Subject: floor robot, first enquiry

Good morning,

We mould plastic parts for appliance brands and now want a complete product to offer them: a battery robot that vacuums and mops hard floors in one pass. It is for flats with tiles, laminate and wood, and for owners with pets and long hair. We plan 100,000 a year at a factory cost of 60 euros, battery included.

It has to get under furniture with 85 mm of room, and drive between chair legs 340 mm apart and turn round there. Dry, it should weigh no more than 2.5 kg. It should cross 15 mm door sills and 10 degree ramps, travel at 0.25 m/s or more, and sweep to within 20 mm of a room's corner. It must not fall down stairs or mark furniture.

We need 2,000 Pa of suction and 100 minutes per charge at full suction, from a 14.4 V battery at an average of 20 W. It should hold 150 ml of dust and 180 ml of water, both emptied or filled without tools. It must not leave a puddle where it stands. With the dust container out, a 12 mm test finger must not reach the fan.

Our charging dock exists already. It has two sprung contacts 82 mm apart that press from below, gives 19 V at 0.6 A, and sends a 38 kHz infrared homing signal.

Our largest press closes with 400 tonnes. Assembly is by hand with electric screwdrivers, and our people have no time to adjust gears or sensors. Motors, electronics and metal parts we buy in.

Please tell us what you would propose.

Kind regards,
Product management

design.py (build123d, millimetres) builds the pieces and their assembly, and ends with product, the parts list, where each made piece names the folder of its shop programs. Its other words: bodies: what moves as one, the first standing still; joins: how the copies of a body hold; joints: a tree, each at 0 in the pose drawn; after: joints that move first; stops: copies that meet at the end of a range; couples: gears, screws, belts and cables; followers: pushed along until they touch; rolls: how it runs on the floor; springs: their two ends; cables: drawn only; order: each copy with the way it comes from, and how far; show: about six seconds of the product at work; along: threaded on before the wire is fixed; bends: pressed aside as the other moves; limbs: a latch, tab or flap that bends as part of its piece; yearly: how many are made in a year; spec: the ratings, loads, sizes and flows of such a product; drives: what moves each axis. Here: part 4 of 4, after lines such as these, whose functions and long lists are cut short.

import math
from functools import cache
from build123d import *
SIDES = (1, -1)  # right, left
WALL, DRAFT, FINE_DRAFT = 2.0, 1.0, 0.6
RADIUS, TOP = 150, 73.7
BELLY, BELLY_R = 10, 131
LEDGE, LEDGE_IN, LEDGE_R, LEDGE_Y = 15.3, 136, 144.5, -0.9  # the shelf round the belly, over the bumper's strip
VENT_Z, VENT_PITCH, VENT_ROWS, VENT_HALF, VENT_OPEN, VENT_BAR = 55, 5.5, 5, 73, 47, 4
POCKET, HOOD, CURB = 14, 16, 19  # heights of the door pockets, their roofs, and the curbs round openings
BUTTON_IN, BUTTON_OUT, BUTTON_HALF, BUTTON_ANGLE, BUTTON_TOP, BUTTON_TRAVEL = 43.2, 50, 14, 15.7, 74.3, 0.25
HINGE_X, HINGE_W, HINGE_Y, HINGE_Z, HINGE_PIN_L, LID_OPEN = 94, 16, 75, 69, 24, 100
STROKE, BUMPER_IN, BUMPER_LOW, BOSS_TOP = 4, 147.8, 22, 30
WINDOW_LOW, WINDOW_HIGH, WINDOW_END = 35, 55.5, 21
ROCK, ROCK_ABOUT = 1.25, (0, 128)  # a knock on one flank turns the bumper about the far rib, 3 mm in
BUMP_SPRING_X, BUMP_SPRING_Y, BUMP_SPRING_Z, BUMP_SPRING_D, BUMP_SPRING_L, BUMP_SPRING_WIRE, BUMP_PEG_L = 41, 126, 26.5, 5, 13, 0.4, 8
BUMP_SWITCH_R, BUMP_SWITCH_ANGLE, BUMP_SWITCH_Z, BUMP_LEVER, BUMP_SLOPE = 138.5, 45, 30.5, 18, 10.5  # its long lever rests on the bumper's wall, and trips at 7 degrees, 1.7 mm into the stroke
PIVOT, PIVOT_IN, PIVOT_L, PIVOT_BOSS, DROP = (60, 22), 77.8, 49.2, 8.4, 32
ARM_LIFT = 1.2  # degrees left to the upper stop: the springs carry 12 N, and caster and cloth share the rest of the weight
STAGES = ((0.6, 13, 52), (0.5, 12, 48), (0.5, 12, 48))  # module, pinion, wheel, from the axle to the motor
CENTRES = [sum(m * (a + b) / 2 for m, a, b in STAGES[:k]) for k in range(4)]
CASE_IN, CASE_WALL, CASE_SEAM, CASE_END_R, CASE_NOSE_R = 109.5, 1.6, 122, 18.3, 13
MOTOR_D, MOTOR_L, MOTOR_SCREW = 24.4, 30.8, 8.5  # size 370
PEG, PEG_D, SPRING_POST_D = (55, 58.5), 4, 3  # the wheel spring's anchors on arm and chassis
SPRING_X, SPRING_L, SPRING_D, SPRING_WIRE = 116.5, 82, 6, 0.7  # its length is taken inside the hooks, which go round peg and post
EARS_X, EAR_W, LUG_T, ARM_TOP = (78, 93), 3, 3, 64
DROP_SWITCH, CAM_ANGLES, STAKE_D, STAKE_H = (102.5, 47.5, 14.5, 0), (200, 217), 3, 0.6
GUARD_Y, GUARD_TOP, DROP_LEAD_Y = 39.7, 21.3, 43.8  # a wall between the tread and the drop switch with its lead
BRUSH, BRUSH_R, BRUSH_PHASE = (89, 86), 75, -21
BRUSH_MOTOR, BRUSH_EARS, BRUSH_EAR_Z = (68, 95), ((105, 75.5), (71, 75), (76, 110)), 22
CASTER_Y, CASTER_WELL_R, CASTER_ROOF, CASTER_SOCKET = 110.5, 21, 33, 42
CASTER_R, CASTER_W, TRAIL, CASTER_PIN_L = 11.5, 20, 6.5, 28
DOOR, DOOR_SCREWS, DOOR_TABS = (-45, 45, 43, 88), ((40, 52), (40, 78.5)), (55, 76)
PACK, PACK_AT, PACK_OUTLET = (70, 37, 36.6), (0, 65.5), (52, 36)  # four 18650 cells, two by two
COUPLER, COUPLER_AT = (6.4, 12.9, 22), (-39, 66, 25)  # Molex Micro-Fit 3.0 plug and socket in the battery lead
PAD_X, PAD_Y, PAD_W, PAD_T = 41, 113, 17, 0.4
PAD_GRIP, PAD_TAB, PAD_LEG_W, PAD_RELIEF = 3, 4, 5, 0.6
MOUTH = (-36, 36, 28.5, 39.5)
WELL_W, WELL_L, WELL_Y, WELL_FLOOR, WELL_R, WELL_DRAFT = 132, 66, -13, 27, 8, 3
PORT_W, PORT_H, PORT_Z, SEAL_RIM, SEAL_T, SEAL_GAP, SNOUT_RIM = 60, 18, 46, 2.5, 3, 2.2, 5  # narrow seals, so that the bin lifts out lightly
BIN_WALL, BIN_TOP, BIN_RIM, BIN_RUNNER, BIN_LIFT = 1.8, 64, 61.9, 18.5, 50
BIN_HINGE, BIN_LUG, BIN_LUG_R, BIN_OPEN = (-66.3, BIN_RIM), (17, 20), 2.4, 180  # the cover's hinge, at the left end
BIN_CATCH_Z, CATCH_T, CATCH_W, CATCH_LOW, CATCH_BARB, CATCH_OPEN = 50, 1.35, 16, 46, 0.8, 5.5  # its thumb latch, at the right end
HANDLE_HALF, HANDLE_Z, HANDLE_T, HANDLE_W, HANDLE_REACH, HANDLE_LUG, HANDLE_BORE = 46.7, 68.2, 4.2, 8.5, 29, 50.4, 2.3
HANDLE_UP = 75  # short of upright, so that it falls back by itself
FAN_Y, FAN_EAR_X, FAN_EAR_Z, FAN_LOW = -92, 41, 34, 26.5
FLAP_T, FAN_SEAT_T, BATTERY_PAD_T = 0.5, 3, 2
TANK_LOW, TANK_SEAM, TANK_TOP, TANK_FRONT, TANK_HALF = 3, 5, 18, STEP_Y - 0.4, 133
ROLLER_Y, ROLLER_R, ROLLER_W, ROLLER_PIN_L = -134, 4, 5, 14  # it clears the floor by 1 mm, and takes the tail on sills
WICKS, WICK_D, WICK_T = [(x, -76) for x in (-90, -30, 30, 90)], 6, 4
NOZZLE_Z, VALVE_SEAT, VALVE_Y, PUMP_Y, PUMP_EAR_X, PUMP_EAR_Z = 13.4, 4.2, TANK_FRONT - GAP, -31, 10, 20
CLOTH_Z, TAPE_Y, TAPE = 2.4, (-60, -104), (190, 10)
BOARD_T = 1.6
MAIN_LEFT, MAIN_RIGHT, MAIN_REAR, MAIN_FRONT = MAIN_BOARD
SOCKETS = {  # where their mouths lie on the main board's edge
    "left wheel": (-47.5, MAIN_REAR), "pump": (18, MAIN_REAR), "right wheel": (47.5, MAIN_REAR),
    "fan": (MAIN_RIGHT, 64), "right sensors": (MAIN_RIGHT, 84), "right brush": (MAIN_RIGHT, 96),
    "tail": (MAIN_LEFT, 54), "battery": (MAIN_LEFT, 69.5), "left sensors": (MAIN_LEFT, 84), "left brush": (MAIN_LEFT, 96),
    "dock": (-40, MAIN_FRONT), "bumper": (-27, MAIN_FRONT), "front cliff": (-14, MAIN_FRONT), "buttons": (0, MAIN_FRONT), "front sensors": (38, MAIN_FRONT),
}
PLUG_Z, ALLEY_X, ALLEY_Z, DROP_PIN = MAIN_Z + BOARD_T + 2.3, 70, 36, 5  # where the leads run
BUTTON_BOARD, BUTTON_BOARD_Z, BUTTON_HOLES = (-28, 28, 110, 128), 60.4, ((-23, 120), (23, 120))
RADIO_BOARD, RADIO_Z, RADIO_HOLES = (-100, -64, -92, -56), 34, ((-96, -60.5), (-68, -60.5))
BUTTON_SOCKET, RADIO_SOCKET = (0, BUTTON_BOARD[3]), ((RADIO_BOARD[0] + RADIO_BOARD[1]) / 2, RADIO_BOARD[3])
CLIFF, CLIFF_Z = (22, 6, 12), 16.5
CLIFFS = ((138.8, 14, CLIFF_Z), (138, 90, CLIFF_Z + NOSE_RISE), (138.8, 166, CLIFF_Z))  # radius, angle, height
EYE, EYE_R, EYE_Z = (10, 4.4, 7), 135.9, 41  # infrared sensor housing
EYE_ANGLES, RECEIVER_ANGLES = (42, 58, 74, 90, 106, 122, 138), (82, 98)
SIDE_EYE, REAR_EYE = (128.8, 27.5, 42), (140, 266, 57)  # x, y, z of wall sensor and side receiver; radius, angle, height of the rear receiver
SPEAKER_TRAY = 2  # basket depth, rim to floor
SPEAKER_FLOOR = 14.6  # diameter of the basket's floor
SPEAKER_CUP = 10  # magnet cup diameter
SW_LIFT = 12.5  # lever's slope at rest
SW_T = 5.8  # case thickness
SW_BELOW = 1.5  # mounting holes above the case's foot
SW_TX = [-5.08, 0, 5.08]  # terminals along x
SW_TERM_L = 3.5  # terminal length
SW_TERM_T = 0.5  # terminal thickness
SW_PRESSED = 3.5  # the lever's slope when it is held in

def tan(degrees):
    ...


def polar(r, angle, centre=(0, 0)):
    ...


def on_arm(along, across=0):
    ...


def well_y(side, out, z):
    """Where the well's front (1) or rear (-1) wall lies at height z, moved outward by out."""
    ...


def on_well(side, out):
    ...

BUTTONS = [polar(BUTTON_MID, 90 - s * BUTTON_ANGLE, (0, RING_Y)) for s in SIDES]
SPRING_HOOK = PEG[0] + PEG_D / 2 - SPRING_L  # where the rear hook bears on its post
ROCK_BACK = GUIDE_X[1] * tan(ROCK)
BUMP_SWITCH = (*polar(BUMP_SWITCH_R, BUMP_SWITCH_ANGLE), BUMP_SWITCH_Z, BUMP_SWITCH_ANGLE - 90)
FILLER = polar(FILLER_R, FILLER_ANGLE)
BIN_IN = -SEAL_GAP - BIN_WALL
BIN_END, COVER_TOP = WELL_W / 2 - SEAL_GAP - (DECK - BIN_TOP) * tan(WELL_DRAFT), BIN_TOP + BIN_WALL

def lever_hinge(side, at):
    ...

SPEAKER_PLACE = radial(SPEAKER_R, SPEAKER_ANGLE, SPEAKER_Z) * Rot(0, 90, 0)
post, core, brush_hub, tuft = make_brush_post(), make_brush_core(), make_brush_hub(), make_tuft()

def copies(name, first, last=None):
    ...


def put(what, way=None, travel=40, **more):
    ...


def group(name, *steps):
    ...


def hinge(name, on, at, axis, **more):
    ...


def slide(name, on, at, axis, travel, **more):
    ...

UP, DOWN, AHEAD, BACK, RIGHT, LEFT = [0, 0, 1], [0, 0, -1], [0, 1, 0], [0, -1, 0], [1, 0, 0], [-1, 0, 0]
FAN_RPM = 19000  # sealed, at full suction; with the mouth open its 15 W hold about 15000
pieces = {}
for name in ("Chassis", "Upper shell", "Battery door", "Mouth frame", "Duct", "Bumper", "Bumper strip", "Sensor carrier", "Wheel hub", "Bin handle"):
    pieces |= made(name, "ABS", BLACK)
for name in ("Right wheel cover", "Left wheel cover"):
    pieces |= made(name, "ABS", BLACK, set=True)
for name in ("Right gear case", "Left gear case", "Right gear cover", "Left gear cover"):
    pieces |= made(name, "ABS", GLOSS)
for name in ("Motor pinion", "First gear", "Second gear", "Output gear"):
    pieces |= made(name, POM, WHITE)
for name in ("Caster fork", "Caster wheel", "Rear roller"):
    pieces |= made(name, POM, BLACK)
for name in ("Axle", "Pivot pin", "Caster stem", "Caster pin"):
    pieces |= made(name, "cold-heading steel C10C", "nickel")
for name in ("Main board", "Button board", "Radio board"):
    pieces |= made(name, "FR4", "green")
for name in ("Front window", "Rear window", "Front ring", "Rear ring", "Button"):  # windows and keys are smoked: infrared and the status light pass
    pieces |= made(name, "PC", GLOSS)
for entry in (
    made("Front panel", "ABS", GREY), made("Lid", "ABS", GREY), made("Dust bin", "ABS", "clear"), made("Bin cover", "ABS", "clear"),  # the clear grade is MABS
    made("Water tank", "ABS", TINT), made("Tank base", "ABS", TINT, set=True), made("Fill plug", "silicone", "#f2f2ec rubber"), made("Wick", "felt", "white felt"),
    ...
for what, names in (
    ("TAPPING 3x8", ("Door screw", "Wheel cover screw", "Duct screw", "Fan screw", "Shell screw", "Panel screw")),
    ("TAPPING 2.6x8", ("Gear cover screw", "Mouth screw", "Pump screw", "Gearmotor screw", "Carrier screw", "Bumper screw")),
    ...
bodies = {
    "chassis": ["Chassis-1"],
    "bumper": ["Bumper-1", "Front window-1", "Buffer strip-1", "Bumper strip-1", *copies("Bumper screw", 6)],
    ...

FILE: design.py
joints = [
    {"name": "bumper", "type": "turn-slide", "on": "chassis", "moves": "bumper", "at": [*ROCK_ABOUT, WINDOW_LOW], "axis": BACK, "about": UP,
     "range": {"slide": [0, STROKE], "turn": [-ROCK, ROCK]}, "after": {"bumper.slide": ROCK_BACK}},
    hinge("lid", "chassis", (0, HINGE_Y, HINGE_Z), LEFT, range=[0, LID_OPEN], holds_by="hand"),  # its magnets keep it shut, and open it leans past centre
    slide("bin", "chassis", (0, WELL_Y, WELL_FLOOR), UP, BIN_LIFT, comes_out=True, holds_by="hand", after={"lid": LID_OPEN}),  # its squeezed seals and the lid keep it seated
    hinge("bin cover", "bin", (BIN_HINGE[0], WELL_Y, BIN_HINGE[1]), BACK, range=[0, BIN_OPEN], holds_by=["Bin cover-1", "Dust bin-1"], after={"lid": LID_OPEN, "bin": BIN_LIFT, "bin latch": CATCH_OPEN}),
    hinge("bin handle", "bin cover", (0, WELL_Y, HANDLE_Z), LEFT, range=[0, HANDLE_UP], after={"lid": LID_OPEN}),
    hinge("caster swivel", "chassis", (0, CASTER_Y, CASTER_ROOF), UP),
    hinge("caster wheel", "caster swivel", (0, CASTER_Y - TRAIL, CASTER_R), LEFT),
    hinge("rear roller", "chassis", (0, ROLLER_Y, TANK_SEAM), LEFT),
    hinge("fan", "chassis", (0, FAN_Y, FAN_EAR_Z), DOWN),
]
stops = [
    *[{"joint": "bumper.slide", "at": end, "between": ["Bumper strip-1", "Chassis-1"]} for end in (0, STROKE)],
    {"joint": "lid", "at": 0, "between": copies("Lid magnet", 2)}, {"joint": "lid", "at": LID_OPEN, "between": ["Lid-1", "Front panel-1"]},
    {"joint": "bin cover", "at": BIN_OPEN, "between": ["Bin cover-1", "Dust bin-1"]},
    *[{"joint": "bin handle", "at": end, "between": ["Bin handle-1", "Bin cover-1"]} for end in (0, HANDLE_UP)],
]
joins = [
    ["Rear window-1", "Chassis-1", "glue"], ["Speaker gasket-1", "Chassis-1", "glue"], ["Battery pad-1", "Battery door-1", "glue"],
    *[[c, "Chassis-1", "stake"] for c in copies("Charging pad", 2)],  # their legs are folded over
    *[[c, "Chassis-1", "glue"] for c in [*copies("Cliff sensor", 3), "Wall sensor-1", *copies("Infrared receiver", 3, 4), "Battery socket-1"]],  # hot-melt
    *[[c, "Sensor carrier-1", "glue"] for c in copies("Obstacle sensor", 7) + copies("Infrared receiver", 2)],
    *[[c, "Button board-1", "solder"] for c in copies("Tactile switch", 2)],
    ["Caster stem-1", "Caster fork-1", "press"], ["Caster pin-1", "Caster wheel-1", "press"],
    ["Air seal-1", "Duct-1", "glue"], ["Air seal-2", "Fan-1", "glue"], ["Air seal-3", "Dust bin-1", "glue"], ["Air seal-4", "Dust bin-1", "glue"],
    ["Fan seat-1", "Chassis-1", "glue"], ["Bin gasket-1", "Bin cover-1", "glue"], ["Filter seal-1", "Fine filter-1", "glue"],
    ["Front ring-1", "Front panel-1", "glue"], ["Rear ring-1", "Lid-1", "glue"], ["Lid magnet-1", "Upper shell-1", "glue"], ["Lid magnet-2", "Lid-1", "glue"],
    *[[c, "Bin cover-1", "press"] for c in copies("Handle pin", 2)], *[[c, "Dust bin-1", "press"] for c in copies("Cover pin", 2)],
    ["Inlet flap-1", "Dust bin-1", "glue"],  # the flap along its upper edge only
    ["Front window-1", "Bumper-1", "glue"], ["Buffer strip-1", "Bumper-1", "glue"],
    ["Water tank-1", "Chassis-1", "snap"],  # it slides out to the rear when both latches are pinched
    ["Tank base-1", "Water tank-1", "weld"],  # ultrasonic
    ["Fill plug-1", "Water tank-1", "press"], ["Air valve-1", "Water tank-1", "press"],
    *[[c, "Tank base-1", "press"] for c in copies("Wick", 4)], *[[c, "Tank base-1", "glue"] for c in copies("Hook tape", 3)],
]
drives = [{"joint": "fan", "by": ["Fan-1", "Fan impeller-1"], "rated": 0.007, "peak": 0.015, "speed": FAN_RPM * 6}]
couples, followers, springs, bends, module_steps, brush_steps = [], [], [], [], [], []
for k, (s, side) in enumerate(zip(SIDES, ("right", "left")), 1):
    Side, out, inward = side.title(), [s, 0, 0], [-s, 0, 0]
    case, cover, floor_cover, gearmotor = (f"{Side} {name}-1" for name in ("gear case", "gear cover", "wheel cover", "brush gearmotor"))
    bushes, spindles, motor_screws = (copies(name, 2 * k - 1, 2 * k) for name in ("Axle bush", "Gear pin", "Motor screw"))
    cover_screws, tufts = (copies(name, 3 * k - 2, 3 * k) for name in ("Gear cover screw", "Bristle tuft"))
    arm, wheel, brush, key = f"{side} arm", f"{side} wheel", f"{side} brush", ("power button", "home button")[k - 1]
    train = [(wheel, f"Output gear-{k}"), (f"{side} second gear", f"Second gear-{k}"), (f"{side} first gear", f"First gear-{k}"), (f"{side} motor", f"Motor pinion-{k}")]
    bodies |= {
        arm: [case, cover, f"Pivot pin-{k}", f"Wheel motor-{k}", *bushes, *spindles, *motor_screws, *cover_screws],
        wheel: [f"{name}-{k}" for name in ("Wheel hub", "Tyre", "Axle", "Output gear")],
        train[1][0]: [train[1][1]], train[2][0]: [train[2][1]], train[3][0]: [f"Wheel motor rotor-{k}", train[3][1]],
        brush: [f"Brush post-{k}", f"Brush core-{k}", f"Brush hub-{k}", *tufts],
        f"{side} drop lever": [f"Drop switch lever-{k}"], f"{side} bump lever": [f"Bump switch lever-{k}"],
        key: [f"Button-{k}", f"Tactile switch plunger-{k}"],
    }
    joints += [
        hinge(arm, "chassis", (s * EARS_X[1], *PIVOT), RIGHT, range=[-ARM_LIFT, DROP], lifted=True),
        *[hinge(name, arm, (s * CASE_IN, *on_arm(u)), LEFT) for (name, _), u in zip(train, CENTRES)],
        hinge(brush, "chassis", (s * BRUSH[0], BRUSH[1], BELLY), [0, 0, s]),
        hinge(f"{side} drop lever", "chassis", lever_hinge(s, DROP_SWITCH), [0, 0, s], range=[0, SW_LIFT - SW_PRESSED]),
        hinge(f"{side} bump lever", "chassis", lever_hinge(s, BUMP_SWITCH), [0, 0, s], range=[-BUMP_SLOPE, SW_LIFT - BUMP_SLOPE]),
        slide(key, "chassis", (*BUTTONS[k - 1], TOP), DOWN, BUTTON_TRAVEL, holds_by=[f"Tactile switch plunger-{k}", f"Tactile switch-{k}"]),
    ]
    stops += [{"joint": arm, "at": -ARM_LIFT, "between": [case, "Upper shell-1"]}, {"joint": arm, "at": DROP, "between": [case, "Chassis-1"]}]
    couples += [{"follows": b[0], "drive": a[0], "ratio": -teeth / pinion_teeth, "between": [b[1], a[1]]} for a, b, (_, pinion_teeth, teeth) in zip(train, train[1:], STAGES)]
    followers += [{"joint": f"{side} drop lever", "between": [f"Drop switch lever-{k}", case], "toward": 1},
                  {"joint": f"{side} bump lever", "between": [f"Bump switch lever-{k}", "Bumper-1"], "toward": 1}]
    springs += [
        {"copy": f"Wheel spring-{k}", "from": ["chassis", [s * SPRING_X, SPRING_HOOK, PEG[1]]], "to": [arm, [s * SPRING_X, SPRING_HOOK + SPRING_L, PEG[1]]]},
        {"copy": f"Bumper spring-{k}", "from": ["chassis", [s * BUMP_SPRING_X, BUMP_SPRING_Y, BUMP_SPRING_Z]],
         "to": ["bumper", [s * BUMP_SPRING_X, BUMP_SPRING_Y + BUMP_SPRING_L, BUMP_SPRING_Z]]},
    ]
    bends += [[c, f"Tyre-{k}"] for c in tufts]
    joins += [
        *[[c, case, "press"] for c in (f"Pivot pin-{k}", *bushes)], [floor_cover, f"Drop switch-{k}", "stake"],
        [f"Motor pinion-{k}", f"Wheel motor rotor-{k}", "press"], [f"Axle-{k}", f"Output gear-{k}", "press"], [f"Axle-{k}", f"Wheel hub-{k}", "press"],
        [f"Brush core-{k}", f"Brush post-{k}", "snap"], [f"Tyre-{k}", f"Wheel hub-{k}", "overmould"],
        *[[f"Brush hub-{k}", c, "overmould"] for c in (f"Brush core-{k}", *tufts)], [f"Button-{k}", f"Tactile switch plunger-{k}", "rests"],
    ]
    drives += [{"joint": wheel, "by": [f"Wheel motor-{k}", f"Wheel motor rotor-{k}"], "rated": 0.15, "peak": 0.5, "speed": 90 * 6},
               {"joint": brush, "by": [gearmotor, f"Brush post-{k}"], "rated": 0.03, "peak": 0.08, "speed": 150 * 6}]
    module_steps += [
        group(f"{side} road wheel", put(f"Wheel hub-{k}"), put(f"Tyre-{k}", in_place="poured"), put(f"Axle-{k}", out)),  # the tyre is injected round its hub
        group(f"{side} hatch", put(floor_cover), put([f"Drop switch{part}-{k}" for part in ("", " lever", " terminals")], UP)),
        group(f"{side} module", put(case), put(bushes[0], inward), put(bushes[1], out), put([f"Wheel motor-{k}", f"Wheel motor rotor-{k}"], inward),
              put(motor_screws, out), put(train[3][1], out), put(spindles, out), put(train[2][1], out), put(train[1][1], out), put(f"@{side} road wheel", inward, 60),
              put(train[0][1], out), put(cover, out), put(cover_screws, out), put(f"@{side} hatch", DOWN), put(f"Pivot pin-{k}", inward, 50)),
        put(f"@{side} module", DOWN, 70), put(f"Wheel spring-{k}", UP), put([gearmotor, f"Brush post-{k}"], UP, 70),
    ]
    brush_steps += [
        group(f"{side} side brush", put([f"Brush core-{k}", *tufts]), put(f"Brush hub-{k}", in_place="poured")),  # injected round them
        put(f"@{side} side brush", DOWN, 30),
    ]

order = [
    put("Chassis-1"), put(copies("Charging pad", 2), DOWN), put([*copies("Cliff sensor", 3), "Wall sensor-1", *copies("Infrared receiver", 3, 4)], UP, 60),
    put("Rear window-1", BACK, 10), put([f"Speaker{part}-1" for part in ("", " cone", " gasket", " terminals")], UP),
    group("caster", put("Caster fork-1"), put("Caster wheel-1", DOWN), put("Caster pin-1", RIGHT)), put("@caster", DOWN), put("Caster stem-1", UP),
    *module_steps, put(copies("Wheel cover screw", 4), DOWN), put(copies("Gearmotor screw", 6), UP, 60),
    put("Scraper lip-1", DOWN), put("Mouth frame-1", DOWN), put(copies("Mouth screw", 5), DOWN),
    put("Air pump-1", path=[[0, 9, 0], [0, 0, 60]]), put(copies("Pump screw", 2), UP, 60),
    group("duct", put("Duct-1"), put("Air seal-1", BACK)), put("@duct", UP, 60), put(copies("Duct screw", 2), UP, 60),
    put("Fan seat-1", UP, 60), group("blower", put(["Fan-1", "Fan impeller-1"]), put("Air seal-2", AHEAD)), put("@blower", UP, 60), put(copies("Fan screw", 2), UP),
    group("sensors", put("Sensor carrier-1"), put(copies("Obstacle sensor", 7) + copies("Infrared receiver", 2), UP),
          *[put([f"Bump switch{part}-{k}" for part in ("", " lever", " terminals")], DOWN) for k in (1, 2)], put(copies("Switch screw", 2), DOWN)),
    put("@sensors", UP), put(copies("Carrier screw", 2), UP), put("Battery socket-1", DOWN, 60),
    put(["Main board-1", "Radio board-1"], UP), put(copies("Board screw", 6), UP),
    group("keys", put("Button board-1"), *[put([f"Tactile switch-{k}", f"Tactile switch plunger-{k}"], UP) for k in (1, 2)]),
    group("bin top", put("Bin cover-1"), put("Bin gasket-1", DOWN), put("Bin handle-1", UP), put("Handle pin-1", RIGHT), put("Handle pin-2", LEFT)),
    group("filter", put("Fine filter-1"), put("Filter seal-1", BACK)),
    group("bin", put("Dust bin-1"), put("Air seal-3", AHEAD), put("Air seal-4", BACK), put("Inlet flap-1", path=[[0, -8, 0], [0, 0, 50]]),
          put("@filter", [0, -tan(WELL_DRAFT), 1], 50), put("Foam filter-1", [0, -tan(WELL_DRAFT), 1], 50), put("@bin top", UP), put("Cover pin-1", AHEAD), put("Cover pin-2", BACK)),
    group("lid", put("Lid-1"), put("Rear ring-1", UP), put("Lid magnet-2", DOWN), put("Hinge pin-1", RIGHT, 60), put("Hinge pin-2", LEFT, 60)),
    group("top", put("Upper shell-1"), put("@keys", DOWN), put(copies("Board screw", 7, 8), DOWN), put("Lid magnet-1", UP), put("@bin", UP, BIN_LIFT), put("@lid", UP), put(copies("Button", 2), UP),
          put("Front panel-1", UP), put("Front ring-1", UP), put(copies("Panel screw", 6), DOWN)),
    put("@top", UP, 60), put(copies("Shell screw", 8), DOWN, 70),
    group("bumper", put("Bumper-1"), put("Front window-1", AHEAD, 150), put("Buffer strip-1", AHEAD, 150), put(copies("Bumper spring", 2), BACK)),
    put("@bumper", AHEAD, 160), put("Bumper strip-1", DOWN), put(copies("Bumper screw", 6), DOWN),
    put("Battery plug-1", DOWN), put("Battery-1", DOWN, 60), group("door", put("Battery door-1"), put("Battery pad-1", UP)),
    put("@door", turn={"at": [DOOR[0], 0, BELLY + 0.5], "axis": AHEAD, "angle": 20}, path=[[5 * math.cos(math.radians(20)), 0, -5 * math.sin(math.radians(20))], [0, 0, -30]]),
    put(copies("Door screw", 2), DOWN), *brush_steps,
    group("roller", put("Rear roller-1"), put("Roller pin-1", RIGHT)),
    group("mop", put("Tank base-1"), put("@roller", UP), put("Water tank-1", UP), put("Fill plug-1", UP), put("Air valve-1", AHEAD), put(copies("Wick", 4), DOWN),
          put(copies("Hook tape", 3), DOWN), put("Mop cloth-1", DOWN)),
    put("@mop", BACK, 130),
]


def core(d, colour, corners, aside, to):
    """One wire on the chassis through these corners, each rounded, set off to one side; to: the moving body, place and direction where it ends."""
    points = [Vector(c) for c in corners]
    ways = [(b - a).normalized() for a, b in zip(points, points[1:])]
    side = Vector(UP).cross(ways[0]) if abs(ways[0].Z) < 0.9 else Vector(points[0].X, points[0].Y).normalized()
    through = [(points[0] + side * aside, ways[0])]
    for corner, before, after in zip(points[1:], ways, ways[1:]):
        angle = before.get_angle(after)
        reach = LEAD_BEND * d * tan(angle / 2)
        through.append((corner - before * reach + side * aside, before))
        side = side.rotate(Axis((0, 0, 0), before.cross(after)), angle)
        through.append((corner + after * reach + side * aside, after))
    through.append((points[-1] + side * aside, ways[-1]))
    through = [["chassis", p, way] for p, way in through] + ([[to[0], Vector(to[1]) + Vector(UP) * aside, to[2]]] if to else [])
    return {"d": d, "finish": f"{colour} rubber", "through": [[body, [round(v, 2) for v in p], [round(v, 3) for v in way]] for body, p, way in through]}


def lead(d, colour, *corners, to=None):
    """A lead is drawn as its live wire and its return, side by side, without signal wires and service slack."""
    return [core(d, c, corners, s * d * 0.52, to) for c, s in zip((colour, "black"), SIDES)]


def plug(name, across=0):
    """Where a lead leaves a socket of the main board."""
    x, y = SOCKETS[name]
    return (x, y + across, PLUG_Z) if abs(x) == MAIN_RIGHT else (x + across, y, PLUG_Z)


def eye_top(angle, along=0, lift=0):
    return *polar(along, angle + 90, polar(EYE_R + EYE[1] / 2, angle)), EYE_Z + EYE[2] + lift


# Rails. CELLS: the pack, 14.4 V, 6 A at most, behind its protection board and a 6.3 A fuse (battery lead, with the thermistor).
#   VBAT: CELLS through the main switch, which the power key or the dock closes and the controller holds; 1.4 A in use, 4 A with wheels and brushes stalled.
#   DOCK: 19 V from the two pads (dock leads); a BQ24650 charges CELLS from it at 0.59 A to 16.76 V, also when the pack is flat and the robot off.
#   +5V: AP63205 from VBAT, 0.3 A. +3V3: AP63203 from VBAT, 0.5 A.
# Wheel motors: a DRV8871 each on VBAT, limited to 1 A; Hall encoders: controller inputs; both in the wheel lead. Drop switches: inputs, same plug.
# Brush motors: a MOSFET and a shunt each on VBAT, 0.1 A, cut off over 0.2 A (brush leads). Fan: VBAT, 1.1 A and 2.4 A at its start, own driver, PWM and speed signal (fan lead).
# Pump (+5V) and speaker (+3V3): a MOSFET each, 0.1 A (pump lead, tail harness). Radio: +3V3, serial line (tail harness).
# Cliff, wall and obstacle sensors: emitters on one MOSFET, a converter input each; receivers and bump switches: an input each (sensor and bumper leads).
# The keys are inputs (button lead, the only one to the upper shell)
LEAD_BEND, WIRE, POWER_WIRE, PACK_WIRE = 3.7, 1, 1.2, 1.6
OVER_WALL, KEY_PLUG_Z, RADIO_PLUG_Z, BUMP_Z = 58.5, BUTTON_BOARD_Z + BOARD_T + 1.5, RADIO_Z + BOARD_T + 2.1, BUMP_SWITCH_Z + SW_T / 2
TERMINAL = SW_BELOW + SW_TERM_L
speaker_tag = [(SPEAKER_PLACE * Pos(0, -(SPEAKER_FLOOR + SPEAKER_CUP) / 4, -back)).position for back in (20, SPEAKER_TRAY + 1.3)]
rear_tag = [(*polar(REAR_EYE[0] - back, REAR_EYE[1]), REAR_EYE[2] + EYE[2] - 1) for back in (12, 0)]
pad_leg, pad_top = PAD_W / 2 - PAD_TAB / 2, BELLY + PAD_GRIP + PAD_T
(coupler_x, coupler_y, coupler_z), pack_y = COUPLER_AT, SOCKETS["battery"][1]
cables = [
    *lead(PACK_WIRE, "red", plug("battery"), (-72.5, pack_y, PLUG_Z), (-72.5, pack_y, 47), (-64, pack_y, 47), (-52, coupler_y, 54.8), (coupler_x, coupler_y, 54.8),
          (coupler_x, coupler_y, coupler_z + COUPLER[2])),
    *lead(PACK_WIRE, "red", COUPLER_AT, (coupler_x, coupler_y, 16.5), (coupler_x, PACK_OUTLET[0], 16.5), (coupler_x, *PACK_OUTLET)),
    core(WIRE, "black", [plug("dock", -2), (-42, 111, PLUG_Z), (-PAD_X - pad_leg, PAD_Y, 40), (-PAD_X - pad_leg, PAD_Y, pad_top)], 0, None),
    core(WIRE, "red", [plug("dock", 2), (-38, PAD_Y, PLUG_Z), (-38, PAD_Y, 50), (PAD_X - pad_leg, PAD_Y, 50), (PAD_X - pad_leg, PAD_Y, pad_top)], 0, None),
    *lead(POWER_WIRE, "red", plug("fan"), (73, SOCKETS["fan"][1], PLUG_Z), (ALLEY_X, 34, 56), (ALLEY_X, 12, ALLEY_Z), (ALLEY_X, -30, ALLEY_Z), (ALLEY_X, -60, OVER_WALL), (ALLEY_X, -82, OVER_WALL),
          (41, -82, OVER_WALL), (41, -82, 41), (32.4, -82, 41)),
    *lead(WIRE, "red", plug("pump"), (18, 39.5, PLUG_Z), (41.5, 39.5, PLUG_Z), (41.5, 39.5, 46), (41.5, 32, 36), (48.7, 20, 21.5), (48.7, 9, 21), (0, 9, 18), (0, PUMP_Y + 32, 18)),
    *lead(WIRE, "white", plug("tail", -2), (-72, 52, PLUG_Z), (-ALLEY_X, 34, 54), (-ALLEY_X, 12, ALLEY_Z), (-ALLEY_X, -30, ALLEY_Z), (RADIO_SOCKET[0], -48, RADIO_PLUG_Z), (*RADIO_SOCKET, RADIO_PLUG_Z)),
    *lead(WIRE, "red", plug("tail", 3), (-74, 57, PLUG_Z), (-ALLEY_X, 34, 56), (-ALLEY_X, 12, ALLEY_Z + 2), (-ALLEY_X, -30, ALLEY_Z + 2), (-ALLEY_X, -48, 47), *speaker_tag),
    *lead(WIRE, "yellow", plug("tail", 1), (-73, 55, PLUG_Z), (-ALLEY_X, 34, 58), (-ALLEY_X, 12, ALLEY_Z + 4), (-ALLEY_X, -30, ALLEY_Z + 4), (-ALLEY_X, -60, OVER_WALL), (-ALLEY_X, -85, OVER_WALL),
          (-40, -128, OVER_WALL), *rear_tag),
    *lead(WIRE, "white", plug("buttons"), (0, 107.5, PLUG_Z), (0, 114, 54), (0, 133.5, 54), (0, 133.5, KEY_PLUG_Z), (*BUTTON_SOCKET, KEY_PLUG_Z)),
    *lead(WIRE, "yellow", plug("front cliff"), (-14, 108.5, PLUG_Z), (-20, 124, 39), (-20, 138, 37), (-8, 138, 37), (-8, 138, CLIFFS[1][2] + CLIFF[2])),
    *lead(WIRE, "white", plug("front sensors"), (38, 108, PLUG_Z), (38, 116, 54.5), eye_top(EYE_ANGLES[2], 0, 6.5), eye_top(EYE_ANGLES[2])),
]
eye_row = sorted(EYE_ANGLES + RECEIVER_ANGLES)
for a, b in zip(eye_row, eye_row[1:]):
    cables += lead(WIRE, "white", eye_top(a, 3), eye_top(a, 3, 4.4), eye_top(b, -3, 4.4), eye_top(b, -3))
for s, side in zip(SIDES, ("right", "left")):
    def at(x, y, z):
        return s * x, y, z

    encoder, motor_terminal = on_arm(CENTRES[3] - 8.5), polar(8, 300, BRUSH_MOTOR)
    cliff_top, eye_x, eye_z = polar(*CLIFFS[0][:2]), SIDE_EYE[0] + EYE[1] / 2 + 0.3, SIDE_EYE[2] + EYE[2]
    drop_x, drop_z, over_curb = DROP_SWITCH[0] + SW_TX[0] - SW_TERM_T / 2, DROP_SWITCH[2] + SW_T / 2, CURB + 0.7
    bump_tags = [at(*polar(BUMP_SWITCH_R - back, BUMP_SWITCH_ANGLE), z) for back, z in ((18, 45), (18, BUMP_Z), (TERMINAL, BUMP_Z))]
    across = [(-26, 109.5, PLUG_Z), (-26, 109.5, 47), (28, 109.5, 47)] if s > 0 else [(-28, 109.5, PLUG_Z), (-28, 109.5, 47)]
    cables += [
        *lead(POWER_WIRE, "blue" if s > 0 else "green", plug(f"{side} wheel"), at(47.5, 32, PLUG_Z), at(47.5, 32, 46), at(54, 32, 46),
             to=(f"{side} arm", at(CASE_IN - MOTOR_L - 4, *encoder), (s, 0, 0))),
        *lead(WIRE, "yellow", plug(f"{side} wheel", s * DROP_PIN), at(52.5, 28, PLUG_Z), at(52.5, 28, 42), at(58.7, 28, 30), at(58.7, 28, over_curb),
             at(58.7, DROP_LEAD_Y, over_curb), at(76, DROP_LEAD_Y, over_curb), at(86, DROP_LEAD_Y, drop_z), at(drop_x, DROP_LEAD_Y, drop_z)),
        *lead(WIRE, "red", plug(f"{side} brush"), at(74, 96, PLUG_Z), at(*motor_terminal, 50), at(*motor_terminal, LEDGE + WALL + 24.5)),
        *lead(WIRE, "yellow", plug(f"{side} sensors", 1), at(76, 85, PLUG_Z), at(92, 85, 51), at(110, 80, 47.5), at(122.5, 70, 47.5), at(129.5, 57, 47.5),
             at(eye_x, 42, eye_z + 5), at(eye_x, SIDE_EYE[1], eye_z + 5), at(eye_x, SIDE_EYE[1], eye_z)),
        *lead(WIRE, "white", plug(f"{side} sensors", -1), at(76, 83, PLUG_Z), at(92, 83, 49), at(110, 80, 45), at(122.5, 70, 45), at(129.5, 57, 44),
             at(*cliff_top, 36), at(*cliff_top, CLIFF_Z + CLIFF[2])),
        *lead(WIRE, "blue", plug("bumper", s), *across, at(50, 102, 47), at(76, 100, 47), *bump_tags),
    ]

product = {
    "name": "Robot vacuum and mop",
    "yearly": 100000,
    "pieces": pieces,
    "bodies": bodies,
    "joins": joins,
    "joints": joints,
    "stops": stops,
    "couples": couples,
    "followers": followers,
    "springs": springs,
    "limbs": [{"name": "flap", "of": "Inlet flap-1", "box": [[-PORT_W, -PORT_H, -1], [PORT_W, PORT_H / 2 + 1, 2]],
               "at": list(on_well(1, BIN_IN - FLAP_T).from_local_coords((0, PORT_H / 2 + 1))), "axis": LEFT, "range": [0, 70]},
              {"name": "bin latch", "of": "Bin cover-1", "box": [[BIN_END + 0.05, WELL_Y - CATCH_W, CATCH_LOW - 1], [BIN_END + 6, WELL_Y + CATCH_W, BIN_TOP - 0.1]],
               "at": [BIN_END + 0.1 + CATCH_T / 2, WELL_Y, BIN_TOP], "axis": BACK, "range": [0, CATCH_OPEN], "after": {"lid": LID_OPEN, "bin": BIN_LIFT}}],
    "bends": bends,
    "drives": drives,
    "rolls": {"along": AHEAD, "wheels": [["right wheel", "Tyre-1"], ["left wheel", "Tyre-2"], ["caster wheel", "Caster wheel-1"]]},
    "cables": cables,
    "order": order,
    "show": [
        {"move": {"roll": 350, "right brush": 1440, "left brush": 1440, "fan": 3600}, "seconds": 2, "steady": True},
        {"move": {"bumper.slide": STROKE, "roll": 354}, "seconds": 0.3},
        {"move": {"bumper.slide": ROCK_BACK, "bumper.turn": ROCK, "roll": 351}, "seconds": 0.3},
        {"move": {"bumper.slide": 0, "bumper.turn": 0, "roll": 250, "right brush": 1800, "left brush": 1800, "caster swivel": 180}, "seconds": 1},
        {"move": {"lid": LID_OPEN}, "seconds": 0.7},
        {"move": {"bin handle": HANDLE_UP}, "seconds": 0.3},
        {"move": {"bin": BIN_LIFT}, "seconds": 0.6},
        {"move": {"bin latch": CATCH_OPEN}, "seconds": 0.1},
        {"move": {"bin cover": 100}, "seconds": 0.5},
        {"move": {"bin cover": 0}, "seconds": 0.4},
        {"move": {"bin latch": 0}, "seconds": 0.1},
        {"move": {"bin": 0}, "seconds": 0.5},
        {"move": {"bin handle": 0}, "seconds": 0.3},
        {"move": {"lid": 0}, "seconds": 0.6},
    ],
    "spec": {
        "size": [None, None, TOP],
        "grams": 2100,
        "volts": 14.4, "watts": 20, "run_hours": 1.67,
        "flows": [  # from the mouth to the filters, from the filters through the fan to the vents, from the tank to a wick
            {"of": "air", "bar": 0.02, "in": [0, (MOUTH[2] + MOUTH[3]) / 2, BELLY + 1], "out": [0, WELL_Y, PORT_Z], "open": {"flap": 70}, "bore": 8},
            {"of": "air", "bar": 0.02, "in": [0, well_y(-1, 1, PORT_Z), PORT_Z], "out": [20, -147.5, VENT_Z - VENT_PITCH], "bore": 2},
            {"of": "water", "bar": 0.02, "in": [*FILLER, TANK_TOP - 6], "out": [*WICKS[2], CLOTH_Z + WICK_T + 0.6], "bore": 1},
        ],
    },
}
